**Kick-off memo: autosampler tower for gas chromatographs**

Laboratories that run our chromatograph overnight want samples injected without an operator. We need an injector tower that stands on the instrument and carries its own 50-vial turret. We expect to sell 2,000 a year.

**Samples**
- 50 vials, 12 x 32 mm, and at least six 4 mL bottles, 15 x 45 mm, for solvent and waste.
- A 10 µL syringe with a 42 mm fixed needle, changed without tools.
- For 1 µL, the needle stays in the hot inlet for 0.2 s at most. Repeatability is 1 %.
- A missing vial is noticed before anything is drawn.

**Host**
- The inlet's top lies 9 mm below the deck and reaches 150 °C. The needle tip must go at least 28 mm below it.
- The deck offers an M6 thread 76 mm left of the inlet and 37.5 mm behind it, and a 5 mm hole 32.5 mm left and 11.5 mm behind.
- One cable with a 15-way D-sub brings serial data and 24 V. The sampler is rated at 45 W.

**Limits**
- 250 mm wide, 265 mm deep and 510 mm above the deck, with the guard shut.
- Under 5 kg, since users lift it off to reach the inlet.
- 100 injections a day for five years, with no lubricant near the samples.
- Solvent drips on the turret. Users lean on its rim with 50 N.

**Safety**
- The user can see the syringe through its guard. Opening the guard or lifting the tower stops all motion.
- If the power fails over the turret, the needle tip stays covered.

**Cost and making**
- Factory cost is to stay under €700, with tools written off over 10,000 units.
- We are an instrument maker. Assembly is by hand with ordinary tools and a small press, and nobody on the line aligns anything with instruments.

**Design reasoning**

**One vertical line for vial, bottle and inlet**

The needle has to visit vials, bottles and a fixed inlet. A swinging arm with the turret beside the inlet would need a horizontal needle axis that finds the septum again on every injection. I put the turret over the inlet instead and leave a sector of it open. The needle then only moves up and down, always over the inlet, and drives through the gap to inject. The lower end of the carriage, 26.5 mm wide, has to pass as well, so the sector spans 33°, or 53 mm at the needle's radius. It costs about three vial places per ring.

Fifty vials in one ring don't fit. With 1.2 mm walls between pockets, 50 vials take 680 mm, six bottles 102 mm and the gap 53 mm. That makes a radius of 133 mm, and a disc wider than the 250 mm allowed before it has a rim. Two rings of 25, at 93 and 79.5 mm, fit a 207 mm disc, with eight bottle places.

Something must now shift by the 13.5 mm between the rings. Moving the tower would lose the line to the inlet, so the turret moves. It rides on a miniature ball guide, pointed at the needle, between two stop pins. About 0.9 kg moves, counting full vials. An NEMA 8 motor with 0.018 N m and a 2 mm lead would give 2π × 0.018 / 0.002 = 57 N without friction. I count on 15 N, and the load needs a few.

**Turning the turret**

A loaded turret has about 0.004 kg m². Reaching 180°/s in 0.1 s takes 0.004 × 31 = 0.12 N m. An NEMA 14 motor of 0.14 N m through a 16:64 belt gives 0.56 N m at standstill, and I rate the axis at 0.3. The motor hangs under the shuttle plate, so it shifts with the turret and the belt length never changes.

The hub runs on two 688 bearings, 25 mm apart, on a fixed aluminium spindle. The hard case is the hand on the rim: 50 N × 103.5 mm = 5.2 N m. On the 8 mm journal that is 103 MPa, against about 275 MPa yield. The bearings see 5.18 / 0.025 = 207 N each.

**A fast needle without a ball rail**

The parked needle tip must clear the bottles and then reach well into the inlet. An injection takes 118 mm, and I give the carriage 120. I choose 1 m/s. A 12 mm lead screw would have to turn at 5,000 rpm for that, while a 20-tooth belt pulley turns at 1,500. With 0.5 kg, including the rotor's share, at 30 m/s², plus the carriage's weight, the pull is 0.5 × 30 + 3.6 = 19 N. The NEMA 17 axis is rated at 25 N. I expect the motor to keep about 31 N at full speed, which has to be tested.

For guidance I compare a ball rail with round rods. The rail costs more and wants grease above the samples. I take an 8 mm ground rod with two dry polymer bushes, and a 6 mm rod that stops rotation and carries the end stops. The belt pulls 40 mm beside the main rod, and the bushes stand about 105 mm apart. At a friction of 0.2 they would jam below 2 × 0.2 × 40 = 16 mm, so there is ample margin. This is the choice that the cost aim decides most clearly.

**The dose**

The syringe moves 54 mm for 10 µL, so 1 % of 1 µL is 0.054 mm. Play matters more than motor steps. A leaf spring holds the barrel's flange up against a fixed jaw, the plunger's nut is of the anti-backlash kind, and a thumb screw seats the plunger button in a vee. An NEMA 11 motor with a 12 mm lead gives 600 mm/s at 3,000 rpm, rated at 15 N. A hand latch closes over the barrel, so the syringe comes out without tools.

**Covering the needle and feeling for the vial**

A sprung foot with a PTFE guide surrounds the tip, which rests 1 mm above the guide's face. The guide holds the vial down while the needle withdraws, and it is what lands on the hot inlet, at 150 °C where PTFE stands about 260. The spring starts at 0.087 N/mm × 49 mm = 4.3 N, more than the 3.5 N or so that the carriage weighs without its foot, so an unpowered carriage settles on it with the tip covered. It rises to 7.1 N in an injection.

The foot also finds missing vials. Its guide meets a vial after 9 mm at most. Over an empty pocket the foot's arms, 8 mm higher, meet a neighbour's cap or the disc after 14.5 mm or more. A photo sensor sees the foot's rod rise, and the carriage height tells the two cases apart.

**What each family is made from**

- Covers: moulded flame-retardant PC-ABS with 2.5 mm walls. Door and window are smoked polycarbonate.
- Tray, disc and dome: moulded glass-filled PBT, because solvent drips there. The bowl below them is of its flame-retardant grade, with 2.5 mm walls.
- Carriage, plunger carrier, foot and large pulley: moulded glass-filled nylon. Bores that must be true are reamed in a jig.
- Base: die-cast A380. Milling it from plate would remove most of the block 2,000 times a year. Pads, seats and holes are machined in one set-up, so rail, rods and column agree without alignment.
- Column: a 413 mm aluminium extrusion with milled ends, on two dowels. A folded sheet column would carry its bend errors up that height.
- Plates and brackets: laser-cut steel. Spindle, hub and the foot's small brass bearings are turned.
- Motors, belts, ball guide, ball bearings, the carriage's two guide rods, bushes, sensors and syringe are bought.

**Leads that must move**

A 14-way flat cable hangs in a U between the fixed shield and the carriage. It rolls on a 30 mm radius, and its lowest point stays 17 mm above the dome. The shuttle's two leads roll behind the turret motor, only 2.5 mm inside the path of the bottle cups, so a clip and a tie fix both ends. One connector, in the open above the disc, joins base and tower.

**Building and servicing it**

The base is built first, with guide, shuttle, drives and turret. The carriage is built on the bench and goes into the column with its rods, then come belt, boards and shell. The tower drops onto the base's dowels and is screwed from below. Rear cover, bowl and feet follow. The belts and the shift motor have slots, so they are set by hand and clamped. In service, syringe and needle guide are changed through the open door.

**Check against the brief**

Changes needed before release aren't in the model yet, above all the turret's cover.

- Capacity: met, 50 vials and eight bottles.
- Size: met, 219 x 237 x 458 mm above the deck, with the plug's posts. The turret's cover, still to be designed, has 31 mm of width and 28 mm of depth left.
- Mass: not shown yet. An estimated 4.3 kg leaves 0.7 kg for that cover, still to be worked out, and full vials and bottles.
- Needle depth: met, 31.5 mm below the inlet's top against 28.
- Time in the inlet: about 50 ms in, 30 ms for the plunger and 50 ms out, 0.13 s in all. To be tested.
- Repeatability, and 45 W on 24 V: to be tested.
- Missing vial: met by geometry; the sensor is to be tested.
- Host thread, hole and plug: met in place and size, with an M6 post 76 and 37.5 mm from the inlet, a 5 mm pin at 32.5 and 11.5 mm, and a 15-way plug. The pin's fit depends on the hole's tolerance, still to be asked for.
- Syringe change without tools: met, by latch and thumb screw.
- Syringe in view: the guard is smoked, so a lamp on the carriage lights the syringe. To be tested.
- Rim load: the spindle holds a single push, but the step at its journal's foot is drawn sharp and needs a radius. Repeated leaning, with the screw's preload, has to be worked out; tray, ball guide and its screws are to be tested.
- No lubricant near the samples: carriage and plunger run dry. The turret's ball guide and bearings keep their grease under the tray and in the hub, motors and idler in their own bearings. Five years, or 182,500 injections, are to be tested on bushes, belts, plunger nut and moving leads.
- Solvent: PBT is chosen for turret and bowl, and is to be tested with the solvents in use. The bowl is to catch what runs off the turret, and acetone can craze PC-ABS, so the bowl is of flame-retardant PBT. That warps more in moulding, and the bottle cups pass the bowl's wall at only 1.3 mm, so this gap is to be checked on moulded bowls. The bowl's opening over the hot inlet also needs a rim, or solvent can run through. Acetone can also craze the polycarbonate door and window, which need a resistant coating or another clear plastic.
- Stop on opening or lifting: sensors and interlock are there for door and tower, not yet for the turret's cover. The carriage brakes first, in an estimated 22 ms. To be tested.
- Power failure: to be tested. A magnet holds the parked carriage. Elsewhere the shorted motor lets it sink at an estimated 11 mm/s until the spring carries it, tip covered. I chose that instead of a brake. In a vial or the inlet the spring pushes it back up, but near the top it has only 0.8 N to spare, so full withdrawal isn't certain. If friction and the motor's detent prove to exceed that, it needs a stronger spring.
- Fingers at the turret: missed. The space between nose and tray stays open for loading. A finger there stops the sprung foot, but the needle tip leaves its guide after 1 mm more and can prick it, and after 38 mm the full drive force arrives. Stopping when the foot rises too early is to be tested. At 1 m/s that 1 mm passes in 1 ms and braking takes 22, so before release the turret also needs a cover that stops all motion when opened, as the door does. A fixed guard high enough for the vials, which stand 14.5 mm above the disc, would let a finger in over empty pockets. The cover's shape round nose and bowl, its hinge, and its sensor and lead have to be worked out. It also has to clear the door, which swings only 8 mm above the vials.
- End stops: at 1 m/s the 0.5 kg carry 0.25 J. The lower stop's rubber gives 2.3 mm, so the force peaks near 2 × 0.25 / 0.0023 = 220 N. At the head plate's front fold that gives up to 6 × 220 × 38.5 / (29 × 2²) = 440 MPa, and DC01 yields at 280 at most. The plate needs a rib or more thickness, or the stop more rubber. The upper stop has only 1 mm of rubber, so the control brakes the carriage from 20 mm below it. From 1 m/s at 30 m/s² that takes 1² / (2 × 30) = 0.017 m. An overrun would reach 500 N or more, so a thicker buffer has to be worked out.
- Cost: not costed. Plain bushes, moulded nylon and the cast base serve it. Parts, assembly and the tools' share have to be added up against €700.

design.py (build123d, millimetres) builds the pieces and their assembly, and ends with product, the parts list, where each made piece names the folder of its shop programs. Its other words: bodies: what moves as one, the first standing still; joins: how the copies of a body hold; joints: a tree, each at 0 in the pose drawn; stops: copies that meet at the end of a range; couples: gears, screws, belts and cables; followers: pushed along until they touch; springs: their two ends; cables: drawn only; order: each copy with the way it comes from, and how far; show: about six seconds of the product at work; stands: false if it is held, hung or bolted down; mounted: what a wall, door or bench holds; part_of: the larger machine; yearly: how many are made in a year; spec: the ratings, loads, sizes and flows of such a product; drives: what moves each axis; tools: tool points with their payload; unit: two parts of one bought reducer or screw. Part 1 of 4:

FILE: design.py
"""Gas chromatograph autosampler: an injector tower with a 50-vial turret."""

from functools import cache
from math import asin, atan2, cos, degrees, hypot, pi, radians, sin, tan

from build123d import *


# Moulding
WALL = 2.5
DRAFT = 0.6
SLOPE = tan(radians(DRAFT))
CAST_DRAFT = 3
PRESS = 0.02  # interference of pins in reamed holes; bearings take half
GLUE = 0.1  # play of a glued seat

# Axes
OUTER_RING, INNER_RING = 93, 79.5
SHIFT = OUTER_RING - INNER_RING
NEEDLE_ANGLE = 60
NEEDLE_X, NEEDLE_Y = OUTER_RING * cos(radians(NEEDLE_ANGLE)), OUTER_RING * sin(radians(NEEDLE_ANGLE))
CARRIAGE_STROKE, PLUNGER_STROKE, SUPPORT_STROKE = 120, 55, 38
RUN_OUT, INLET_Z = 2, -2  # an injection ends so far short of the bumper; the top of the host's inlet

# Vial tray, disc, dome and cap
POCKETS, POCKET_STEP, FIRST_POCKET = 25, 10.6, -93
BOTTLE_PAIRS, BOTTLE_STEP, FIRST_BOTTLE = 4, 13.5, -46.6
GAP_FROM, GAP_TO = -87.5, -54.5
VIAL_HOLE, BOTTLE_HOLE = 12.2, 15.3  # at the floor of the cups, for 12 x 32 vials and 15 x 45 wash bottles
VIAL_SEAT, BOTTLE_SEAT, CUP_WALL, CUP_ROUND = 42.5, 27, 1.2, 2
DISC_R, DISC_Z, DISC_T = 103.5, 60, 3
TRAY_R, TRAY_Z, TRAY_T, TRAY_RIM = 102.5, 52, 2, 1.5
DRUM_R, DRUM_Z = 55, 60.5
DECK_R, DECK_Z = 45, 68
LEDGE_R, LEDGE_Z, SKIRT_Z = 65.5, 47, 41.5
DISC_SCREW_R, DISC_SCREW_ANGLES = 62.5, (8.5, 80, 122.5, 186, 251.5)
PEG_R, PEG_PLACES = 88.5, (0.5, 3.5, 6.5, 9.5, 13.5, 16.5, 19.5, 22.5)
DOME_PROFILE = ((59, 60.8), (59, 62.8), (51.7, 62.8), (51, 69.7), (42, 71.3), (37, 85))
DOME_TOP, DOME_T = DOME_PROFILE[-1][1], 2
DOME_PORT_R, DOME_PORT_ANGLE = 24, 5
DOME_KEY_R, DOME_KEY_ANGLE = 31, 124
KEY_RING_R, KEY_RING_H, KEY_RIB_T = 18, 7.5, 2
FIN_R, FIN_Z, FIN_T = 101, 73, 2.4
CAP_D, CAP_TOP_D, CAP_H = 26.6, 24.8, 11.5
BOTTLE_H = 47  # with its cap

# Bowl
BOWL_R, BOWL_TOP, BOWL_DRAFT, BOWL_ROUND = 106, 42, 1.3, 0.8
FLOOR_Z, APRON_Z, APRON_Y = 12, 2, (15, -40)
BOWL_LEFT, BOWL_RIGHT, BOWL_BACK = -49.3, 68.3, 129

# Shell; heights are those at the seam with the rear cover
SEAM_Y, BACK_Y = 120, 129.8
NOSE_X, NOSE_Y, NOSE_R = -7, 44.5, 33.5
NOSE_BOTTOM, NOSE_TOP, NOSE_RAKE = 115.5, 465, 0.05
NOSE_FLOOR_Y, NOSE_STEP_Y = 38, 57
LEFT_X, RIGHT_X, BAY_X = -45.5, 64.6, -92
BAY_BOTTOM, BAY_TOP, BAY_RAKE = 193, 461.5, 0.105
FACET, FACET_ROUND = ((-67.2, -8), (-34, 6)), 1.5
BAY_CURVE = ((-89.5, 56), (-85, 24))
WEDGE = ((-26, 1), (10, 20.8))
WEDGE_BOTTOM, WEDGE_TOP = 190.5, 459
ROOF_Z, ROOF_EDGE = 453.5, ((54, 38.8), (56.8, 84))
JAMB, JAMB_BOTTOM = (60.3, 92.3), 78
LEG_Y, LEG_BOTTOM, LEG_INSIDE, LEG_BLEND = 106, 30, (-38, 56.2), 2
LEG_SCREWS = ((-41, 100), (59.4, 58))
JAMB_SCREWS = [(59.4, z) for z in (92, 260, 446.5)]
LABEL_Y, LABEL_Z = (105, 117), (82, 146)
CATCH_Z = (56, 67, 169, 179)
LAMP_X, LAMP_Z, LAMP_PITCH, BUTTON_OFFSET = -51, 248.5, 5, 12.7
LAMP_D, BUTTON_D = 3.4, 4.4
BAY_SEAT_Y = 14
LAMP_SCREW_OFFSET = 24
SHIELD_BOSSES = ((-57, 402), (-57, 436))

# Window and door
WINDOW_X, WINDOW_END = 7, -28
WINDOW_TABS, WINDOW_TAB_X, WINDOW_TAB_Y = range(133, 440, 76), 0, 22.5
WINDOW_TAB_W, WINDOW_LEDGE, WINDOW_LEDGE_T, WINDOW_BACK, WINDOW_PLAY = 16, 5, 1.8, 30.5, 0.1
HINGE_X, HINGE_Y, HINGE_BEAD, HINGE_PIN, LUG_H = 58, 89.5, 4.4, 2, 4.4
DOOR_SWING, DOOR_RELIEF = 140, 10.5
DOOR_EDGE, DOOR_CORNER = (24.8, 30.3), (57.8, 35.5)
DOOR_BOTTOM, DOOR_TOP = 82.7, 453.5
TAB_X, TAB_Z = 18.5, (96.5, 118.5)
DIMPLE_X, DIMPLE_Z, DIMPLE_R, DIMPLE_DEPTH, DIMPLE_RIM = 59, 112, 17, 0.7, 0.45
LOWER_CATCH, CATCH_GAP = (31.5, 123), 0.1

# Host connector, DA-15, on a steel bracket behind the rear cover
PLUG_X, PLUG_Z, PLUG_PITCH = -72, 255, 33.3
PLUG_BRACKET_X, PLUG_BRACKET_Y, PLUG_BRACKET_H, PLUG_BRACKET_T = -87, 113, 66, 2
PLUG_BRACKET_SCREWS_Z = (PLUG_Z - 18, PLUG_Z + 18)
BAY_SCREWS = [(-82, PLUG_Z + s * 28) for s in (-1, 1)]

# Column and its rods
COLUMN_BOTTOM, COLUMN_TOP = 25, 438
WEB_Y, COLUMN_BACK, RIB_Y, RIB_W = 124, 127, 119, 7
FLANGE_X, FLANGE_Y = (54, 55.5), 108
COLUMN_GAP = 1.5  # from the carriage to the extrusion's faces, which stray by 0.7 with their bow
POST_X, POST_Y, POST_D, POST_BOX = -29.5, 118, 8, 15
ROD, ROD_D = (45, 115), 8
STAY, STAY_D = (25.2, 117.5), 6
ROD_FLANGE, STAY_FLANGE = 15, 12  # of the bushes
ROD_BOTTOM, TOP_T = 18.5, 3
DRIVE_X, DRIVE_Z, IDLER_Z = -1, 146, 401
NEMA17, NEMA14, NEMA11, NEMA8 = 31, 26, 23, 16  # hole squares of the motor faces
CARRIAGE_CASE, TURRET_CASE, PLUNGER_CASE, SHIFT_CASE = (42, 38), (35, 26), (28, 45), (20, 28)
RIBS_X = (DRIVE_X - NEMA17 / 2, DRIVE_X + NEMA17 / 2)
END_SCREWS = ((RIBS_X[0], 123), (RIBS_X[1], 123), (34.5, 123.5))
COVER_SCREWS = [*((RIBS_X[0], z) for z in (60, 290, 417)), *((END_SCREWS[2][0], z) for z in (60, 250, 412))]
COVER_DATUMS, COVER_SLOT, COVER_RECESS, COVER_SEAT_Y = COVER_SCREWS[1::3], 1.6, 6.2, COLUMN_BACK + 1.1
DOWELS, DOWEL_D, DOWEL_L, DOWEL_DEPTH = ((-34, WEB_Y), (52.5, WEB_Y)), 3, 20, 11
SPACER_L, SPACER_STUD, SPACER_TAP = 15, 4, 10
BELT_Y, BELT_W, BELT_T = 111.5, 6, 0.6
IDLER_SCREW_PITCH, CARRIAGE_SWITCH_Z = 18, 345
CLIP_X, CLIPS_Z, CLIP_SIZE, CLIP_H, CLIP_T = -3.5, (300, 378), (18, 10), 4.8, 0.8
LOOM_X, LOOM_CLIP_Y, LOOM_CLIP_Z, LOOM_CLIP_H = -2.5, 90, 66, 6.2
COUPLING_Z, COUPLING_SIZE, COUPLING_L, COUPLING_LAP = 84, (18, 5), 13, 7

# Base
BASE_Z, BASE_DECK, BASE_RIM, PAD_Z, BASE_R, BASE_BACK = FLOOR_Z + WALL, 19, 24, 20, 72, 129
NEEDLE_WAY = (24.5, 69, 55, 110.5)
FEET = ((-52, 38), (64, -2), (-44, -32), (56, 116))
LEAD_IN = 0.5
FOOT_D, HOST_Z, LOCATOR = 14, 7, (14, 92)
MOUNT_SENSOR, SENSOR_EYE = (-27, 90), 5

# Shuttle; u runs toward the needle and v across
RAIL_U, RAIL_SCREWS, GUIDE_H, BLOCK_L, BLOCK_HOLES = (-30, 42), (-25, 35), 10, 40, (16, 15)
STOP_V, STOP_D = 7.5, 3
SHUTTLE_Z, SHUTTLE_T, TURRET_MOTOR_V = 47, 2, 32.3
SHIFT_V, SHIFT_Z, SHIFT_FACE, NUT_TAB_U = -24, 33.5, 24, 2
SHIFT_SCREWS, SHIFT_SLOT = ((32, -40), (43, -40)), 0.7
SHIFT_SWITCH, TURRET_SWITCH_U, HOME_MAGNET_R = (-3.5, -35), -45.5, 48.5
HUB_D, HUB_BOTTOM, HUB_TOP, HUB_FLANGE_D, HUB_FLANGE_T = 20, 53, 91, 38, 3.5
HUB_SCREW_R, HUB_PIN_R, HUB_PIN_ANGLE = 14.3, 15, 60
BEARING, BEARING_GAP, SLEEVE_D = (8, 16, 5), 20, 13
SPINDLE_FOOT_D, SPINDLE_NECK_D = 28, 10.4
BELT_PITCH, MOTOR_TEETH, TURRET_TEETH, DRIVE_TEETH = 2, 16, 64, 20
TURRET_BELT_Z, TURRET_SHAFT_L = 56, 18  # the large pulley and the belt run 1.4 or more over the heads of the motor's screws
SHIFT_LEAD, PLUNGER_LEAD, NUT_PITCH = 2, 12, 13

# The shuttle's two leads pass a clip on a wall of the base, and are tied to a tab of the shuttle plate
MOTOR_LEAD, SENSOR_LEAD = 4.5, 2.5
LEAD_WALL_U, LEAD_WALL_V, LEAD_WALL_T, LEAD_WALL_H, LEAD_WALL_DRAFT = (-12, 2), 57.5, 3.5, 18.5, 1.5
TIE_U, TIE_V, TIE_Z, TIE_TAB_W, TIE_BAND = -28, 18.5, 21.8, 8, (2.5, 1)

# Carriage, at the top of its stroke
PLATE_Y, SPINE_X, SPINE_Z = 87, (26, 52.5), (136, 313)
TRACK_X, TRACK_Z = (23, 41.5), 216
SHELF_Z, SHELF_T, SPINE_BACK = 210, 4, 109.5
BOSS_Y = 77
LEAD, SUPPORT, STEADY = (38, 96.5), (34, 104.5), (45, 94.5)
HEAD_Z, HEAD_T = 318, 2
HEAD_SCREWS = [(x, z) for x in (27.5, 35) for z in (291, 307)]
JAW_Y, JAW_Z, JAW_L, JAW_SCREW_PITCH = 103.5, 337, 26, 14
BRACKET_X, BRACKET_SCREWS = 24, ((33.5, 255), (33.5, 273))
BARREL_D, BARREL_BOTTOM, FLANGE_Z, FLANGE_SIZE, NEEDLE_L = 6.5, 126.5, 206, (12, 2), 42  # 10 uL autosampler syringe
CRADLES_Z = (138, 184)
LEAF_T, LEAF_R, LEAF_LIP, LEAF_LIP_ANGLE, LEAF_FREE, LEAF_SCREW_Z = 0.3, 1.2, 3, 30, 7, 195
BUTTON_Z, CARRIER_H = 221, 12
LATCH, LATCH_ANGLE, LATCH_SWING, LATCH_L, LATCH_W, LATCH_T = (36.5, 166), 62, 28, 30, 7, 3.8
DETENT_R, DETENT_DEPTH, DETENT_CONE = 8, 0.9, 100
GUIDE_Z, FOOT_Z = 83.5, 91.5
SUPPORT_BORE, SUPPORT_D, STEADY_D = 3.03, 2.99, 2.92
SUPPORT_TOP, STEADY_TOP, VIAL_EYE_Z = 232, 144, 236

# Flat cable, 14 ways at 1 mm pitch, and its clamps on the shield and the carriage
FLAT_Y, FLAT_WAYS, FLAT_T = 48.5, 14, 0.3
FIXED_CLAMP_Z, MOVING_CLAMP_Z, FLAT_SOCKET_Z = 211, 256, 223
CLAMP_SIZE, CLAMP_PITCH, CLAMP_PAD_T, SHEET_PILOT = (28, 8, 3), 22, 1, 2.3

# Shield, brackets and boards
THIN_SHEET = 1
SHIELD_X, SHIELD_T, SHIELD_Z = POST_X - POST_BOX / 2, THIN_SHEET, (228, 445)
SHIELD_SCREWS_Z = (*PLUG_BRACKET_SCREWS_Z, 335, 425)
VENT_D, VENT_PITCH, VENT_FIELD, VENT_COUNT = 3.3, 6, (70, 309), (10, 23)
MAIN_BOARD, MAIN_BOARD_AT, MAIN_HOLES = (90, 180), (67, 298), [(y, z) for y in (-39, 39) for z in (-65, 84)]
LAMP_BOARD, LAMP_SOCKET_X = (18, 58), -5
CARRIAGE_BOARD, CARRIAGE_BOARD_AT, CARRIAGE_HOLES = (36, 54), (54, 298), [(-13, 22.5), (13, -5)]
BOARD_T, MAIN_STANDOFF, CARRIAGE_STANDOFF = 1.6, 8, 5
SWITCH_PITCH, SWITCH_L, SWITCH_T, DOOR_SWITCH = 17, 25.5, 3, (40.5, 44.5)
MAGNET_D, MAGNET_T, MAGNET_L, PARK_T = 5, 2, 5, 4
BUFFER_T, BUMPER_H = 1, 6

UP, DOWN, FRONT, REAR, LEFT, RIGHT = (0, 0, 1), (0, 0, -1), (0, -1, 0), (0, 1, 0), (-1, 0, 0), (1, 0, 0)
STANDING = (Align.CENTER, Align.CENTER, Align.MIN)
HANGING = (Align.CENTER, Align.CENTER, Align.MAX)
CUT = Mode.SUBTRACT
UV = Rot(0, 0, NEEDLE_ANGLE)


def polar(r, angle):
    return r * cos(radians(angle)), r * sin(radians(angle))


def square(pitch, centre=(0, 0)):
    return [(centre[0] + i * pitch / 2, centre[1] + j * pitch / 2) for i in (-1, 1) for j in (-1, 1)]


def facing(point, way, across=None):
    """A place whose z axis points the given way."""
    return Location(Plane(point, x_dir=across or (REAR if way[0] else RIGHT), z_dir=way))


def level(z):
    return Plane.XY.offset(z)


def front_plane(y):
    """Sketches on it read (x, z) and grow toward the front."""
    return Plane.XZ.offset(-y)


def side_plane(x):
    """Sketches on it read (y, z) and grow toward the right."""
    return Plane.YZ.offset(x)


def outline(*corners):
    """A face through corners (x, y); a third number rounds that corner."""
    with BuildSketch(mode=Mode.PRIVATE) as face:
        Polygon(*[c[:2] for c in corners], align=None)
        for x, y, r in (c for c in corners if len(c) == 3):
            fillet(face.vertices().sort_by_distance((x, y, 0))[0], r)
    return face.sketch


def span(x0, y0, x1, y1, r=0):
    return outline(*[(*c, r) if r else c for c in ((x0, y0), (x1, y0), (x1, y1), (x0, y1))])


def inset(sketch, amount):
    with BuildSketch(mode=Mode.PRIVATE) as face:
        add(sketch)
        offset(amount=-amount, kind=Kind.INTERSECTION)
    return face.sketch


def lathe(*corners, start=0, sweep=360, mode=Mode.ADD):
    """Revolves a section of (r, z) corners about z."""
    revolve(Rot(0, 0, start) * (Plane.XZ * outline(*corners)), Axis.Z, sweep, mode=mode)


def peg(d, h, draft=DRAFT, mode=Mode.ADD):
    """A drafted boss or core pin, d across at its root."""
    Cone(d / 2, d / 2 - h * tan(radians(draft)), h, align=STANDING, mode=mode)


def bore(d, depth):
    """A plain hole down from the current places."""
    Cylinder(d / 2, depth, align=HANGING, mode=CUT)


def drilled(d, depth):
    """A blind hole that ends in the drill's point."""
    bore(d, depth)
    with Locations((0, 0, -depth)):
        Cone(0, d / 2, 0.3 * d, align=HANGING, mode=CUT)


def screw_boss(h, d=6, pilot=2.4, depth=9):
    """A boss that rises h, cored for a thread-forming screw or an insert."""
    peg(d, h)
    with Locations(facing((0, 0, h), DOWN)):
        if depth > 2 * pilot:
            peg(pilot + depth * SLOPE, depth, mode=CUT)
        else:
            Cylinder(pilot / 2, depth, align=STANDING, mode=CUT)


def fold(centre, first, second, r, t, length):
    """A quarter bend about centre, from direction first to direction second."""
    with BuildSketch(Plane(centre, x_dir=first, z_dir=Vector(first).cross(Vector(second))), mode=Mode.PRIVATE) as ring:
        Circle(r + t)
        Circle(r, mode=CUT)
        Rectangle(r + t, r + t, align=Align.MIN, mode=Mode.INTERSECT)
    extrude(ring.sketch, length)


# ---------------------------------------------------------------- covers

BOWL_CENTRE = polar(SHIFT / 2, NEEDLE_ANGLE)
JAMB_SLANT = (RIGHT_X - JAMB[0]) / (SEAM_Y - JAMB[1])
DOOR_SLANT = (DOOR_CORNER[1] - DOOR_EDGE[1]) / (DOOR_CORNER[0] - DOOR_EDGE[0])
FACET_SLANT = (FACET[1][1] - FACET[0][1]) / (FACET[1][0] - FACET[0][0])
LAMPS_Z = [LAMP_Z + k * LAMP_PITCH for k in (-1, 0, 1)]
PAST = SEAM_Y + 10


def jamb_x(y):
    return JAMB[0] + (y - JAMB[1]) * JAMB_SLANT


def door_y(x):
    return DOOR_EDGE[1] + (x - DOOR_EDGE[0]) * DOOR_SLANT


def facet_y(x):
    return FACET[0][1] + (x - FACET[0][0]) * FACET_SLANT


LENS_SEAT_Y = facet_y(LAMP_X) + 5


def upright(plan, bottom, top, rake=SLOPE, fall=SLOPE):
    """A plan between a floor that rises by rake and a roof that falls toward the front."""
    with BuildPart(mode=Mode.PRIVATE) as body:
        extrude(plan, NOSE_TOP + 20)
        split(bisect_by=Plane((0, SEAM_Y, bottom), z_dir=(0, rake, 1)), keep=Keep.TOP)
        split(bisect_by=Plane((0, SEAM_Y, top), z_dir=(0, -fall, 1)), keep=Keep.BOTTOM)
    return body.part


def nose_plan():
    left, right = (Vector(NOSE_X, NOSE_Y) + Vector(polar(NOSE_R, a)) for a in (181, -1))
    step_x = LEFT_X + (SEAM_Y - NOSE_STEP_Y) * SLOPE
    with BuildSketch(mode=Mode.PRIVATE) as plan:
        with BuildLine():
            ThreePointArc(left, (NOSE_X, NOSE_Y - NOSE_R), right)
            Polyline(right, (right.X + 1.5, PAST), (LEFT_X - 10 * SLOPE, PAST), (step_x, NOSE_STEP_Y + 1), (left.X - 0.2, NOSE_STEP_Y - 1), left)
        make_face()
    return plan.sketch


def bay_plan(blend=0):
    with BuildSketch(mode=Mode.PRIVATE) as plan:
        with BuildLine():
            ThreePointArc(*BAY_CURVE, FACET[0])
            Polyline(*FACET, (FACET[1][0] + 1, 30), (-15, 31), (-13, PAST), (BAY_X - 0.4, PAST), BAY_CURVE[0])
        make_face()
        if blend:
            fillet([plan.vertices().sort_by_distance((*corner, 0))[0] for corner in FACET], blend)
    return plan.sketch


def wedge_plan(blend=0):
    return outline((-39, 9), (*WEDGE[0], blend) if blend else WEDGE[0], WEDGE[1], (11, 50), (-39.5, 50))


def jamb_plan():
    # The front edge is bevelled, so that the open door lies flat on it
    (x, y), (dx, dy) = tuple(Vector(HINGE_X, HINGE_Y) + Vector(polar(HINGE_BEAD / 2 + 0.02, DOOR_SWING)))[:2], polar(1, DOOR_SWING - 90)
    near, far = (JAMB[1] - y) / dy, (jamb_x(y) - x) / (dx - JAMB_SLANT * dy)
    return outline((LEG_INSIDE[1], JAMB[1]), (x + near * dx, JAMB[1]), (x + far * dx, y + far * dy), (jamb_x(PAST), PAST), (jamb_x(PAST) - WALL, PAST), (jamb_x(100) - WALL, 100))


def hinge_lugs():
    """The faces toward the door have a ridge at the jamb, from which both halves of the mould draw; the upper lug runs on as a rib under the roof."""
    r, rib = 3.7, 7
    right = ((HINGE_X + r, HINGE_Y - r, r - 0.2), (HINGE_X + r + 0.2, LEG_Y + 1), (HINGE_X - r + 0.3, LEG_Y + 1))
    lower = upright(outline((HINGE_X - r, HINGE_Y - r, r - 0.2), *right), JAMB_BOTTOM, JAMB_BOTTOM + LUG_H + 0.5)
    upper = upright(outline((ROOF_EDGE[0][0] - rib, ROOF_EDGE[0][1] - 0.7), *ROOF_EDGE, (ROOF_EDGE[1][0] + 0.2, HINGE_Y - r), *right[:2],
                            (jamb_x(PAST) - 1, PAST), (ROOF_EDGE[0][0] - rib + 1, PAST)), ROOF_Z - LUG_H - 0.5, ROOF_Z)
    fall = (SEAM_Y - JAMB[1]) * SLOPE
    return (lower.split(Plane((0, JAMB[1], JAMB_BOTTOM + LUG_H + 0.5 - fall), z_dir=(0, SLOPE, 1)), Keep.BOTTOM),
            upper.split(Plane((0, JAMB[1], ROOF_Z - LUG_H - 0.5 + fall), z_dir=(0, -SLOPE, 1)), Keep.TOP))


def door_lug(end):
    return outline((20, door_y(20) + WALL + 0.02), (end, door_y(end) + WALL + 0.02), (end - 0.1, NOSE_FLOOR_Y), (20, NOSE_FLOOR_Y))


def nose_ring(outer, inner):
    """The ring between two depths under the nose's round face."""
    with BuildSketch(mode=Mode.PRIVATE) as ring:
        with Locations((NOSE_X, NOSE_Y)):
            Circle(NOSE_R - outer)
            Circle(NOSE_R - inner, mode=CUT)
    return ring.sketch


def front_opening():
    return outline((WINDOW_X, 0), (70, 0), (70, PAST), (WINDOW_X - PAST * SLOPE, PAST))


def window_room():
    return nose_ring(-1, WALL + WINDOW_PLAY) & front_opening() & span(0, 0, 30, WINDOW_BACK + WINDOW_PLAY)


def window_ledge():
    """It grows out of the nose's wall on a ramp, and reaches behind the window."""
    tip = WINDOW_X + WINDOW_LEDGE
    return (nose_ring(1, WALL + WINDOW_PLAY + WINDOW_LEDGE_T) & outline((0, 0), (tip + 0.5, 0), (tip - 0.5, 24), (0, 14))) - window_room()


@cache
def shell_moulding():
    nose = upright(nose_plan(), NOSE_BOTTOM, NOSE_TOP, NOSE_RAKE)
    nose = nose.fillet(4, [e for e in nose.faces().sort_by(Axis.Z)[-1].edges() if e.center().Y < PAST and e.center().X > NOSE_X - NOSE_R + 1])
    left_x = LEFT_X + (SEAM_Y - LEG_Y) * SLOPE
    with BuildPart() as shell:
        add(nose)
        add(upright(bay_plan(FACET_ROUND), BAY_BOTTOM, BAY_TOP, BAY_RAKE))
        add(upright(wedge_plan(FACET_ROUND), WEDGE_BOTTOM, WEDGE_TOP, BAY_RAKE))
        # Roof over the door, and the rooms
        add(upright(outline((20, 35), *ROOF_EDGE, (JAMB[0] - 1, JAMB[1] + 1), (jamb_x(PAST) - 1, PAST), (20, PAST)), ROOF_Z - 2 * WALL, ROOF_Z))
        add(upright(inset(nose_plan(), WALL), NOSE_BOTTOM + WALL, NOSE_TOP - WALL, NOSE_RAKE), mode=CUT)
        add(upright(inset(bay_plan(), WALL), BAY_BOTTOM + WALL, BAY_TOP - WALL, BAY_RAKE), mode=CUT)
        add(upright(inset(wedge_plan(), WALL), WEDGE_BOTTOM + WALL, WEDGE_TOP - WALL, BAY_RAKE), mode=CUT)
        add(upright(inset(nose_plan(), WALL) & span(-60, NOSE_FLOOR_Y, 0, PAST), 100, 150), mode=CUT)
        add(upright(span(-10, NOSE_FLOOR_Y, 40, PAST), 100, 150), mode=CUT)
        add(upright(front_opening(), NOSE_BOTTOM + WALL, ROOF_Z - WALL, NOSE_RAKE), mode=CUT)
        # Web that ties the nose together over the window
        web = outline((-24, 0), (30, 0), (30, 80), (24.5, 80), (5, NOSE_FLOOR_Y), (-24, NOSE_FLOOR_Y))
        add(upright((inset(nose_plan(), 1) + inset(wedge_plan(), 1)) & web, ROOF_Z - WALL + 0.2, ROOF_Z - WALL + 1.2, -SLOPE, -SLOPE))
        # The shut door bears on a lug at each end; the lower one has a pad for the catch's magnet
        (x, z), seat = LOWER_CATCH, WALL + (2 * MAGNET_T + CATCH_GAP) * hypot(1, DOOR_SLANT)
        add(upright(door_lug(26), NOSE_BOTTOM, NOSE_BOTTOM + WALL, NOSE_RAKE, -NOSE_RAKE))
        add(upright(door_lug(32), ROOF_Z - WALL, ROOF_Z, -SLOPE))
        pad = [(a, door_y(a) + back) for a, back in ((x - 6.6, WALL + 0.02), (x - 3.7, WALL + 0.02), (x - 3.6, seat), (x + 3, seat), (x + 2.9, seat + 2), (x - 4, seat + 2))]
        add(upright(outline(*pad, (x - 6.5, NOSE_FLOOR_Y)), NOSE_BOTTOM, z + 2.5, NOSE_RAKE, -SLOPE))
        # The window lies in a rebate of the floor, and on a ledge that runs from tab to tab behind its left edge
        extrude(level(NOSE_BOTTOM) * window_room(), 15, mode=CUT)
        for low, high in zip(WINDOW_TABS, WINDOW_TABS[1:]):
            add(upright(window_ledge(), low + WINDOW_TAB_W / 2, high - WINDOW_TAB_W / 2))
        # Door jamb with its hinge lugs, and the two legs
        add(upright(jamb_plan(), JAMB_BOTTOM, ROOF_Z))
        add(hinge_lugs())
        add(upright(outline((LEG_INSIDE[1], LEG_Y), (jamb_x(LEG_Y), LEG_Y), (jamb_x(PAST), PAST), (jamb_x(PAST) - WALL, PAST),
                            (jamb_x(LEG_Y + WALL) - WALL, LEG_Y + WALL), (LEG_INSIDE[1], LEG_Y + WALL)), LEG_BOTTOM, JAMB_BOTTOM + 2))
        with BuildPart(mode=Mode.PRIVATE) as blend:
            corner = JAMB_BOTTOM + (SEAM_Y - LEG_Y) * SLOPE
            extrude(side_plane(LEG_INSIDE[1]) * outline((LEG_Y - 3, corner + 1), (LEG_Y - 3, corner + 3 * SLOPE), (LEG_Y, corner, LEG_BLEND), (LEG_Y, corner - 3), (LEG_Y + 1, corner - 3), (LEG_Y + 1, corner + 1)), 10)
            extrude(jamb_plan(), NOSE_TOP, mode=Mode.INTERSECT)
        add(blend.part)
        add(upright(outline((left_x, LEG_Y), (left_x + WALL, LEG_Y), (LEFT_X + WALL - 10 * SLOPE, PAST), (LEFT_X - 10 * SLOPE, PAST)), LEG_BOTTOM, NOSE_BOTTOM + 2))
        add(upright(span(left_x + 1, LEG_Y, LEG_INSIDE[0], LEG_Y + WALL), LEG_BOTTOM, NOSE_BOTTOM))
        split(bisect_by=front_plane(SEAM_Y), keep=Keep.TOP)
        # Label recess and the slits of the catches
        add(upright(outline((jamb_x(LABEL_Y[0] - 2), LABEL_Y[0] - 2), (70, LABEL_Y[0] - 2), (70, LABEL_Y[1]), (jamb_x(LABEL_Y[1]) - 0.3, LABEL_Y[1]),
                            (jamb_x(LABEL_Y[0]) - 0.3, LABEL_Y[0])), *LABEL_Z, -SLOPE, -SLOPE), mode=CUT)
        with Locations(*[(RIGHT_X, SEAM_Y, z) for z in CATCH_Z]):
            Box(8, 3, 1.2, mode=CUT)
        # Bosses for the rear cover, shield, lamp board and window
        with Locations(*[facing((x, LEG_Y + WALL, z), REAR) for x, z in LEG_SCREWS]):
            screw_boss(SEAM_Y - LEG_Y - WALL, 6, 2.4, 11)
        with BuildPart(mode=Mode.PRIVATE) as jamb_bosses:
            with Locations(*[facing((x, JAMB[1], z), REAR) for x, z in JAMB_SCREWS]):
                screw_boss(SEAM_Y - JAMB[1], 6.2, 2.4, 14)
            extrude(outline((50, JAMB[1] + 0.5), (LEG_INSIDE[1] + 1, JAMB[1] + 0.5), (jamb_x(98) - 1, 98), (jamb_x(PAST) - 1, PAST), (50, PAST)), NOSE_TOP, mode=Mode.INTERSECT)
        add(jamb_bosses.part)
        inside = upright(inset(bay_plan(), 1), BAY_BOTTOM, BAY_TOP) + upright(inset(nose_plan(), 1), NOSE_BOTTOM, NOSE_TOP)
        lamp_screws = [(LAMP_X, LAMP_Z + s * LAMP_SCREW_OFFSET) for s in (-1, 1)]
        with BuildPart(mode=Mode.PRIVATE) as bosses:
            for x, z in (*SHIELD_BOSSES, *lamp_screws):
                with Locations(facing((x, BAY_SEAT_Y - 22, z), REAR)):
                    screw_boss(22, 6.4, 2.4, BAY_SEAT_Y - facet_y(x) - 2.8)
            with Locations(*[facing((WINDOW_TAB_X, WINDOW_TAB_Y - 12, z), REAR) for z in WINDOW_TABS]):
                screw_boss(12, 6.2, 2.4, 8.5)
            with BuildSketch(front_plane(LENS_SEAT_Y)):
                with Locations((LAMP_X, LAMP_Z)):
                    SlotCenterToCenter(2 * LAMP_PITCH, 6, rotation=90)
            extrude(amount=7, taper=-DRAFT)
            add(inside, mode=Mode.INTERSECT)
        add(bosses.part)
        with Locations(*[facing((LAMP_X, LENS_SEAT_Y, z), REAR) for z in LAMPS_Z]):
            bore(LAMP_D, 10)
        with Locations(*[facing((LAMP_X, LENS_SEAT_Y, LAMP_Z + s * BUTTON_OFFSET), REAR) for s in (-1, 1)]):
            bore(BUTTON_D, 10)
    return shell.part


HINGE_HOLES = ((JAMB_BOTTOM, DOWN), (ROOF_Z, UP))
HINGE_THREAD, HINGE_EYE, EYE_DEPTH = 4, HINGE_PIN + 0.15, 12
DOOR_EYES = ((DOOR_BOTTOM, DOWN), (ROOF_Z - LUG_H - 0.8, UP))


@cache
def make_shell():
    with BuildPart() as shell:
        add(shell_moulding())
        with Locations(*[facing((HINGE_X, HINGE_Y, z), way) for z, way in HINGE_HOLES]):
            bore(HINGE_THREAD, LUG_H + 1)
    return shell.part


TAPPING_HEAD = 5.5


@cache
def make_rear_cover():
    step_x = NOSE_X + NOSE_R + 1.3
    rim = outline((LEFT_X, COLUMN_BOTTOM + 0.5), (RIGHT_X, COLUMN_BOTTOM + 0.5), (RIGHT_X, ROOF_Z), (step_x, ROOF_Z), (step_x, NOSE_TOP, 4), (LEFT_X, NOSE_TOP),
                  (LEFT_X, BAY_TOP), (BAY_X, BAY_TOP), (BAY_X, BAY_BOTTOM), (LEFT_X, BAY_BOTTOM))
    depth = BACK_Y - SEAM_Y - 0.3
    with BuildPart() as cover:
        extrude(front_plane(SEAM_Y + 0.3) * rim, -depth, taper=1.5)
        extrude(front_plane(SEAM_Y + 0.3) * inset(rim, WALL), WALL - depth, taper=1.5, mode=CUT)
        extrude(front_plane(SEAM_Y) * span(LEFT_X + WALL + 0.4, 0, RIGHT_X - WALL - 0.4, COLUMN_BOTTOM + 6), WALL - depth - 0.3, taper=1.5, mode=CUT)
        # Tabs that locate the shell, and seats on the column and the plug's bracket
        tabs = [(RIGHT_X, z, 180) for z in (174, 300, 420)] + [(BAY_X, z, 0) for z in (205, 360, 448)]
        tabs += [(-68, BAY_TOP, -90), (-8, NOSE_TOP, -90), (-68, BAY_BOTTOM, 90)]
        for x, z, inward in tabs:
            for start, tip_y in ((WALL - 0.5, SEAM_Y + 0.3), (WALL + 0.4, SEAM_Y - 2.5)):
                extrude(front_plane(BACK_Y - WALL) * Pos(x, z) * Rot(0, 0, inward) * span(start, -0.9, 7.5, 0.9), BACK_Y - WALL - tip_y, taper=1)
        with Locations(*[facing((x, BACK_Y - WALL, z), FRONT) for x, z in (*LEG_SCREWS, *JAMB_SCREWS)]):
            peg(6.8, BACK_Y - WALL - SEAM_Y)
        with Locations(*[facing((x, BACK_Y - WALL, z), FRONT) for x, z in (*COVER_SCREWS, *BAY_SCREWS)]):
            peg(10, BACK_Y - WALL - COLUMN_BACK)
        with Locations(*[facing((x, BACK_Y, z), REAR) for x, z in (*LEG_SCREWS, *JAMB_SCREWS)]):
            CounterSinkHole(1.7, TAPPING_HEAD / 2, 12, 90)
        # Round seats at mid height locate the cover; at the column's ends they are slots, in which it shrinks and grows
        for d, floor in ((COVER_RECESS, COVER_SEAT_Y), (3.4, COLUMN_BACK)):
            with BuildSketch(front_plane(BACK_Y)):
                with Locations(*COVER_DATUMS, *BAY_SCREWS):
                    Circle(d / 2)
                with Locations(*[place for place in COVER_SCREWS if place not in COVER_DATUMS]):
                    SlotCenterToCenter(COVER_SLOT, d, rotation=90)
            extrude(amount=BACK_Y - floor, mode=CUT)
        # Vents, and a window that clears the host plug and its jack posts
        with BuildSketch(front_plane(BACK_Y)):
            with Locations((-68, 318), (-68, 410)):
                with GridLocations(1, 7, 1, 8):
                    SlotOverall(28, 3)
            with Locations((PLUG_X, PLUG_Z)):
                RectangleRounded(16, PLUG_PITCH + 9, 2)
        extrude(amount=WALL, mode=CUT)
    return cover.part


@cache
def make_window():
    (x, y), half = polar(NOSE_R, WINDOW_END), WINDOW_TAB_W / 2
    end_x, end_y, back = NOSE_X + x, NOSE_Y + y, WINDOW_TAB_Y + WALL
    pane = nose_ring(0, WALL) & outline((WINDOW_X + 0.1, 0), (end_x, 0), (end_x, end_y + 1), (end_x - WALL, WINDOW_BACK), (WINDOW_X + 0.1, WINDOW_BACK))
    with BuildPart() as window:
        add(upright(pane, NOSE_BOTTOM, ROOF_Z - WALL - 0.2, NOSE_RAKE))
        # Screw tabs behind the shell
        for z in WINDOW_TABS:
            loft([front_plane(16.5) * span(WINDOW_X + 0.1, z - half - 0.5, WINDOW_X + 2.4, z + half + 0.5), front_plane(back) * span(WINDOW_X, z - half - 0.3, WINDOW_X + 2.2, z + half + 0.3)])
            extrude(front_plane(back) * outline((WINDOW_TAB_X - 4.5, z - 4), (WINDOW_X + 1, z - half), (WINDOW_X + 1, z + half), (WINDOW_TAB_X - 4.5, z + 4)), WALL)
            with Locations(facing((WINDOW_TAB_X, back, z), REAR)):
                bore(3.2, WALL)
    return window.part


@cache
def door_moulding():
    r, (cx, cy) = HINGE_BEAD / 2, DOOR_CORNER
    with BuildSketch() as section:
        with BuildLine():
            Polyline((cx - WALL + 0.15, cy + WALL - 0.35), (TAB_X, door_y(TAB_X) + WALL), (TAB_X, door_y(TAB_X)), DOOR_CORNER)
            ThreePointArc(DOOR_CORNER, (HINGE_X + r - 0.5, 62), (HINGE_X + r, HINGE_Y))
            ramp = Vector(HINGE_X, HINGE_Y) + Vector(polar(r, 195))
            ThreePointArc((HINGE_X + r, HINGE_Y), (HINGE_X, HINGE_Y + r), ramp)
            ramp_end = (HINGE_X + r - WALL - 0.1, HINGE_Y - DOOR_RELIEF - 0.5)
            Line(ramp, ramp_end)
            ThreePointArc(ramp_end, (HINGE_X + r - WALL - 0.5, 62), (cx - WALL + 0.15, cy + WALL - 0.35))
        make_face()
        fillet(section.vertices().sort_by_distance((cx, cy, 0))[0], 3)
    with BuildPart() as door:
        extrude(level(DOOR_BOTTOM) * section.sketch, DOOR_TOP - DOOR_BOTTOM)
        # Finger tab under the window, relief for the upper lug
        extrude(front_plane(40) * span(0, TAB_Z[1], DOOR_EDGE[0], 470), 20, mode=CUT)
        extrude(front_plane(40) * outline((0, 70), (51, 70), (50.5, TAB_Z[0] - 5.5), (48.5, TAB_Z[0] - 3.5), (0, TAB_Z[0] + 1.5)), 20, mode=CUT)
        extrude(level(DOOR_EYES[1][0]) * span(50, HINGE_Y - DOOR_RELIEF, 70, 100), 10, mode=CUT)
        # Finger dish with a raised rim; the door's corner cuts it in half
        seat = facing((DIMPLE_X, door_y(DIMPLE_X), DIMPLE_Z), (DOOR_SLANT, -1, 0), UP)
        with BuildPart(mode=Mode.PRIVATE) as rim:
            with Locations(seat):
                Cone(DIMPLE_R, DIMPLE_R - 1, DIMPLE_RIM, align=STANDING)
            split(bisect_by=side_plane(cx - 3), keep=Keep.BOTTOM)
        add(rim.part)
        dish_r = (DIMPLE_R - 2) ** 2 / (2 * (DIMPLE_DEPTH + DIMPLE_RIM))
        with Locations(seat * Pos(0, 0, dish_r - DIMPLE_DEPTH) * Rot(0, 90, 0) * Rot(0, 0, 180)):
            Sphere(dish_r, mode=CUT)
    return door.part


@cache
def make_door():
    with BuildPart() as door:
        add(door_moulding())
        with Locations(*[facing((HINGE_X, HINGE_Y, z), way) for z, way in DOOR_EYES]):
            drilled(HINGE_EYE, EYE_DEPTH)
    return door.part


@cache
def make_lamp_lens():
    r = (LAMP_D - GLUE) / 2
    with BuildPart() as lens:
        lathe((0, -7.5), (1.3, -7.5), (1.5, -1), (2.3, -1), (2.3, 0), (r, 0), (r, 3), (r - 0.1, 4.8, 1.2), (0, 4.8))
    return lens.part


@cache
def make_label():
    with BuildPart() as label:
        with BuildSketch():
            RectangleRounded(LABEL_Y[1] - LABEL_Y[0] - 1.5, LABEL_Z[1] - LABEL_Z[0] - 3, 1.5)
        extrude(amount=0.1)
    return label.part


def needle_way():
    x0, y0, x1, y1 = NEEDLE_WAY
    return span(x0, y0, x1, y1, 2)


def bowl_plan(r):
    """An oval that follows the turret's shift."""
    with BuildSketch(mode=Mode.PRIVATE) as plan:
        with Locations(BOWL_CENTRE):
            SlotCenterToCenter(SHIFT, 2 * r, rotation=NEEDLE_ANGLE)
    return plan.sketch


@cache
def make_bowl():
    height = BOWL_TOP - APRON_Z
    with BuildPart() as bowl:
        extrude(level(BOWL_TOP) * bowl_plan(BOWL_R), -height, taper=BOWL_DRAFT)
        extrude(level(BOWL_TOP) * span(BOWL_LEFT, 60, BOWL_RIGHT, BOWL_BACK), -height, taper=BOWL_DRAFT)
        extrude(level(BOWL_TOP) * bowl_plan(BOWL_R - WALL), BASE_Z - BOWL_TOP, taper=BOWL_DRAFT, mode=CUT)
        extrude(level(BOWL_TOP) * span(BOWL_LEFT + WALL, 60, BOWL_RIGHT - WALL, BOWL_BACK + 5), BASE_Z - BOWL_TOP, taper=BOWL_DRAFT, mode=CUT)
        fillet([e for e in bowl.edges().group_by(Axis.Z)[-1] if e.center().Y < BOWL_BACK - 1], BOWL_ROUND)
        # The apron hangs over the host's front edge
        extrude(level(APRON_Z) * bowl_plan(BOWL_R - height * tan(radians(BOWL_DRAFT)) - 2), FLOOR_Z - APRON_Z, taper=DRAFT, mode=CUT)
        extrude(outline((-130, APRON_Y[0]), (0, APRON_Y[0]), (0, APRON_Y[1]), (130, APRON_Y[1]), (130, 150), (-130, 150)), FLOOR_Z, taper=3, mode=CUT)
        # Ways for the needle, post, pin, mount sensor and screws
        extrude(level(FLOOR_Z) * needle_way(), WALL, mode=CUT)
        with BuildSketch(level(FLOOR_Z)):
            with Locations((POST_X, POST_Y)):
                Circle(FOOT_D / 2 + 0.5)
            with Locations(*END_SCREWS):
                Circle(3.9)
            with Locations(*FEET):
                Circle(2.25)
            with Locations(LOCATOR, MOUNT_SENSOR):
                Circle(2.6)
        extrude(amount=WALL, mode=CUT)
    return bowl.part


# ---------------------------------------------------------------- turret

VIAL_PLACES = [polar(r, FIRST_POCKET - (k + lag) * POCKET_STEP) for r, lag in ((OUTER_RING, 0), (INNER_RING, 0.5)) for k in range(POCKETS)]
BOTTLE_PLACES = [polar(r, FIRST_BOTTLE + (k + lead) * BOTTLE_STEP) for k in range(BOTTLE_PAIRS) for r, lead in ((INNER_RING, 0), (OUTER_RING, 0.5))]
DISC_SCREWS = [polar(DISC_SCREW_R, a) for a in DISC_SCREW_ANGLES]
PEGS = [polar(PEG_R, FIRST_POCKET - k * POCKET_STEP) for k in PEG_PLACES]
GAP = GAP_TO - GAP_FROM
GAP_MIDDLE = GAP_FROM + GAP / 2


def radial_wall(angle, side, t, section, root_up):
    """A drafted wall t thick on one side of a radial plane, cut to a section of (r, z) corners."""
    low, high = min(c[1] for c in section), max(c[1] for c in section)
    with BuildPart(mode=Mode.PRIVATE) as wall:
        extrude(level(high if root_up else low) * span(0, min(0, side * t), 120, max(0, side * t)), (low - high) if root_up else (high - low), taper=DRAFT)
        extrude(Plane.XZ * outline(*section), 5, both=True, mode=Mode.INTERSECT)
    return wall.part.rotate(Axis.Z, angle)


def cup(hole, seat):
    """A cup under the tray, and the core that forms its pocket."""
    under, floor, r, mouth = TRAY_Z - TRAY_T, seat - CUP_WALL, hole / 2, hole / 2 + (TRAY_Z - seat) * SLOPE
    with BuildPart(mode=Mode.PRIVATE) as body:
        lathe((0, floor), (r + CUP_WALL, floor, CUP_ROUND), (mouth + CUP_WALL, under), (0, under))
    with BuildPart(mode=Mode.PRIVATE) as core:
        lathe((0, seat), (r, seat, CUP_ROUND - CUP_WALL), (mouth, TRAY_Z), (0, TRAY_Z))
    return body.part, core.part

@cache
def make_vial_tray():
    under, inner = TRAY_Z - TRAY_T, DRUM_R - TRAY_T
    with BuildPart() as tray:
        lathe((DRUM_R - 1, under), (TRAY_R, under), (TRAY_R, TRAY_Z), (DRUM_R - 1, TRAY_Z), start=GAP_TO, sweep=360 - GAP)
        lathe((inner, under), (DRUM_R, under), (DRUM_R - 0.2, DRUM_Z), (DECK_R, DRUM_Z), (DECK_R - 0.2, DECK_Z), (HUB_D / 2 + 0.1, DECK_Z),
              (HUB_D / 2 + 0.1, DECK_Z - TRAY_T), (DECK_R - TRAY_T - 0.2, DECK_Z - TRAY_T), (DECK_R - TRAY_T, DRUM_Z - TRAY_T), (inner - 0.2, DRUM_Z - TRAY_T))
        # Ledge and end walls of the needle gap, skirt round the bottles
        lathe((inner, under), (inner + 0.1, LEDGE_Z - TRAY_T), (LEDGE_R - 1.8, LEDGE_Z - TRAY_T), (LEDGE_R - 1.6, SKIRT_Z), (LEDGE_R - 0.1, SKIRT_Z),
              (LEDGE_R, LEDGE_Z), (DRUM_R + 0.1, LEDGE_Z), (DRUM_R, under), start=GAP_FROM - 1, sweep=GAP + 2)
        end = ((inner + 0.5, under), (inner + 0.7, LEDGE_Z - TRAY_T), (LEDGE_R - 1, LEDGE_Z - TRAY_T), (LEDGE_R - 0.8, SKIRT_Z), (TRAY_R - 0.4, SKIRT_Z), (TRAY_R - 0.2, under))
        add(radial_wall(GAP_FROM, -1, 1.8, end, True))
        add(radial_wall(GAP_TO, 1, FIN_T, end, True))
        lathe((TRAY_R - 1.8, under), (TRAY_R - 1.6, SKIRT_Z), (TRAY_R - 0.2, SKIRT_Z), (TRAY_R, under), start=GAP_TO + 0.5, sweep=BOTTLE_PAIRS * BOTTLE_STEP + 1)
        # Rim round the bottles, which rises to the disc at the drum
        lathe((TRAY_R - 1.4, TRAY_Z), (TRAY_R, TRAY_Z), (TRAY_R - 0.1, TRAY_Z + TRAY_RIM), (TRAY_R - 1.3, TRAY_Z + TRAY_RIM), start=GAP_TO + 0.5, sweep=BOTTLE_PAIRS * BOTTLE_STEP + 1)
        add(radial_wall(GAP_TO, 1, FIN_T, ((DRUM_R - 1, TRAY_Z), (TRAY_R - 0.2, TRAY_Z), (TRAY_R - 0.3, TRAY_Z + TRAY_RIM), (LEDGE_R, TRAY_Z + TRAY_RIM),
                                           (LEDGE_R - 0.1, DISC_Z - DISC_T), (DRUM_R - 1, DISC_Z - DISC_T)), False))
        # Cups, with webs that tie the inner ring, and its last cup to the bottles'
        (ax, ay), (bx, by) = VIAL_PLACES[-1], BOTTLE_PLACES[-1]
        extrude(level(under) * Pos(ax, ay) * Rot(0, 0, degrees(atan2(by - ay, bx - ax))) * span(4, -3, 12, 3), VIAL_SEAT + 1 - under, taper=2)
        for places, hole, seat, first, last in ((VIAL_PLACES, VIAL_HOLE, VIAL_SEAT, FIRST_POCKET - (POCKETS - 0.5) * POCKET_STEP, FIRST_POCKET - POCKET_STEP / 2),
                                                (BOTTLE_PLACES, BOTTLE_HOLE, BOTTLE_SEAT, FIRST_BOTTLE, FIRST_BOTTLE + (BOTTLE_PAIRS - 1) * BOTTLE_STEP)):
            body, core = cup(hole, seat)
            lathe((INNER_RING - 3, under), (INNER_RING - 2.7, seat + 1), (INNER_RING + 2.7, seat + 1), (INNER_RING + 3, under), start=first, sweep=last - first)
            with Locations(*places):
                add(body)
                add(core, mode=CUT)
        # Posts that carry and locate the disc
        with Locations(*[(x, y, TRAY_Z) for x, y in DISC_SCREWS]):
            screw_boss(DISC_Z - DISC_T - TRAY_Z, 5, 1.8, DISC_Z - DISC_T - under)
        with Locations(*[(x, y, TRAY_Z) for x, y in PEGS]):
            peg(3.8, DISC_Z - DISC_T - TRAY_Z)
            peg(2.5, DISC_Z - TRAY_Z - 1)
        # Home magnet's pocket, hole for the hub's pin, post that clocks the dome
        with Locations(facing((*polar(HOME_MAGNET_R, GAP_MIDDLE + 180), DRUM_Z - TRAY_T), DOWN)):
            screw_boss(3, MAGNET_D + 2.4, MAGNET_D + GLUE, MAGNET_T)
        with Locations((*polar(HUB_PIN_R, HUB_PIN_ANGLE), DECK_Z)):
            bore(3.05, TRAY_T)
        with Locations((*polar(DOME_KEY_R, DOME_KEY_ANGLE), DECK_Z)):
            peg(5.2, DOME_TOP - DOME_T - DECK_Z - 0.4)
            peg(3.3, DOME_TOP - DECK_Z - 0.8)
        # A dome whose rib misses the gap of this ring stands higher than the cap's thread reaches
        with BuildSketch(level(DECK_Z)):
            Circle(KEY_RING_R + 0.9)
            Circle(KEY_RING_R - 0.9, mode=CUT)
            add(Rot(0, 0, DOME_KEY_ANGLE) * span(0, -KEY_RIB_T / 2 - 0.5, DOME_KEY_R, KEY_RIB_T / 2 + 0.5), mode=CUT)
        extrude(amount=KEY_RING_H, taper=1)
    return tray.part


@cache
def make_vial_disc():
    with BuildPart() as disc:
        lathe((DRUM_R + 0.3, DISC_Z - DISC_T), (DISC_R, DISC_Z - DISC_T), (DISC_R, DISC_Z, 0.8), (DRUM_R + 0.3, DISC_Z), start=GAP_TO, sweep=360 - GAP)
        with BuildSketch(level(DISC_Z)):
            for places, d in ((VIAL_PLACES, VIAL_HOLE + 0.4), (BOTTLE_PLACES, BOTTLE_HOLE + 0.2), (DISC_SCREWS, 2.4), (PEGS, 2.6)):
                with Locations(*places):
                    Circle(d / 2)
        extrude(amount=-DISC_T, mode=CUT)
    return disc.part


@cache
def make_dome():
    (flange_r, foot), (_, flange_z), (step_r, _), (_, step_z), (cone_r, cone_z), (top_r, _) = DOME_PROFILE
    hole = HUB_D / 2 + 0.2
    with BuildPart() as dome:
        lathe(*DOME_PROFILE[:3], (*DOME_PROFILE[3], 1), DOME_PROFILE[4], (*DOME_PROFILE[5], 1), (hole + 0.2, DOME_TOP), (hole, DECK_Z), (hole + 1.8, DECK_Z),
              (hole + 2.1, DOME_TOP - DOME_T), (top_r - 1.4, DOME_TOP - DOME_T), (cone_r - 1.4, cone_z - 1.8), (step_r - 2.5, step_z - 1.8), (step_r - 1.9, foot))
        # A fin on each side of the needle gap; the flange sweeps out along the first
        fin = ((step_r - 1.5, foot), (FIN_R, foot), (FIN_R - 0.3, FIN_Z, 9), (step_r - 1.3, FIN_Z))
        add(radial_wall(GAP_FROM, -1, FIN_T, fin, False))
        add(radial_wall(GAP_TO, 1, FIN_T, fin, False))
        with BuildSketch(level(foot).rotated((0, 0, GAP_FROM))):
            with BuildLine():
                RadiusArc(polar(flange_r - 0.3, -26), (84, -FIN_T + 0.4), 48)
                Polyline((84, -FIN_T + 0.4), (84, -0.5), (54, -0.5), polar(54, -26), polar(flange_r - 0.3, -26))
            make_face()
        extrude(amount=flange_z - foot)
        # Key rib
        rib = Rot(0, 0, DOME_KEY_ANGLE) * span(hole + 1, -KEY_RIB_T / 2, KEY_RING_R + 3, KEY_RIB_T / 2)
        extrude(level(DOME_TOP - DOME_T) * rib, DECK_Z + 0.5 - DOME_TOP + DOME_T, taper=DRAFT)
        # Gusset at the root of the second fin
        extrude(level(foot).rotated((0, 0, GAP_TO)) * outline((54, 0.5), (76, 0.5), (76, FIN_T - 0.4), (58, 5.5), (54, 5.5)), flange_z - foot)
        with BuildSketch(level(DOME_TOP)):
            with PolarLocations(DOME_PORT_R, 4, DOME_PORT_ANGLE):
                add(outline((-3.8, -5.5), (3.8, -5.5), (3.8, 5.5), (-3.8, 5.5), (-3.8, 2), (-1.3, 1.5, 1), (-1.3, -1.5, 1), (-3.8, -2)))
            with Locations(polar(DOME_KEY_R, DOME_KEY_ANGLE)):
                Circle(1.6)
        extrude(amount=-DOME_T, mode=CUT)
    return dome.part


CAP_BORE = 9


@cache
def make_cap():
    with BuildPart() as cap:
        lathe((HUB_D / 2, 0), (CAP_D / 2, 0), (CAP_TOP_D / 2, CAP_H), (CAP_TOP_D / 2 - 1.2, CAP_H), (CAP_TOP_D / 2 - 1.8, CAP_H - 0.6), (0, CAP_H - 0.6),
              (0, CAP_BORE), (HUB_D / 2 - 0.5, CAP_BORE), (HUB_D / 2 - 0.5, CAP_BORE - 2), (HUB_D / 2, CAP_BORE - 2))
    return cap.part


@cache
def make_wash_bottle():
    with BuildPart() as bottle:
        lathe((0, 0), (7.4, 0, 1), (7.4, 34), (6.2, 36.5), (6.2, 45), (4.4, 45), (4.4, 36), (6.4, 33.5), (6.4, 1.2), (0, 1.2))
    return bottle.part


@cache
def make_bottle_cap():
    with BuildPart() as cap:
        lathe((6.2, 37), (8.1, 37), (8.1, BOTTLE_H, 0.8), (4.3, BOTTLE_H), (4.3, 46), (6.2, 46))
    return cap.part


@cache
def make_diffusion_insert():
    with BuildPart() as insert:
        lathe((0.6, 42), (1.4, 42), (4.2, 45), (6.1, 45), (6.1, 46), (4.2, 46), (4.2, 46.8), (2.6, 46.8), (0.6, 43))
    return insert.part


# ---------------------------------------------------------------- base and column


def uv(u, v):
    return tuple((UV * Pos(u, v)).position)[:2]


def along(centre, pitch, angle):
    """Two places pitch apart on a line through centre."""
    dx, dy = polar(pitch / 2, angle)
    return [(centre[0] - dx, centre[1] - dy), (centre[0] + dx, centre[1] + dy)]


STOP_PINS = [(-(BLOCK_L + STOP_D) / 2, STOP_V), ((BLOCK_L + STOP_D) / 2 + SHIFT, STOP_V)]
BASE_TAPS = [*(uv(u, 0) for u in RAIL_SCREWS), *(uv(*p) for p in (*SHIFT_SCREWS, *along(SHIFT_SWITCH, SWITCH_PITCH, 90))), *along(MOUNT_SENSOR, SWITCH_PITCH, 90)]
BASE_SEATS = [(POST_X, POST_Y, POST_BOX), (*ROD, ROD_D + 5), (*STAY, STAY_D + 5.4)]
BASE_PADS = [  # centre, length, width, direction
    (uv(sum(RAIL_U) / 2, 2.5), RAIL_U[1] - RAIL_U[0] + 2, 18, NEEDLE_ANGLE),
    (uv(SHIFT_FACE + 12, SHIFT_V - 5), 33, 24, NEEDLE_ANGLE + 90),
    (uv(*SHIFT_SWITCH), 27, 12, NEEDLE_ANGLE + 90),
    (MOUNT_SENSOR, 27, 12, 90),
]
BASE_STOCK = 0.5


def base_plan():
    x0, y0, x1, y1 = NEEDLE_WAY
    left, right = LEFT_X + WALL + 0.8, RIGHT_X - WALL - 1
    start, end = (Vector(BOWL_CENTRE) + Vector(polar(BASE_R, a)) for a in (50, 130))
    with BuildSketch(mode=Mode.PRIVATE) as plan:
        with BuildLine():
            Polyline(start, (x0, y0), (x0, y1), (39, y1), (42, y1 - 4.5), (right, y1 - 4.5), (right, BASE_BACK), (left, BASE_BACK), end)
            ThreePointArc(end, (BOWL_CENTRE[0], BOWL_CENTRE[1] - BASE_R), start)
        make_face()
    return plan.sketch
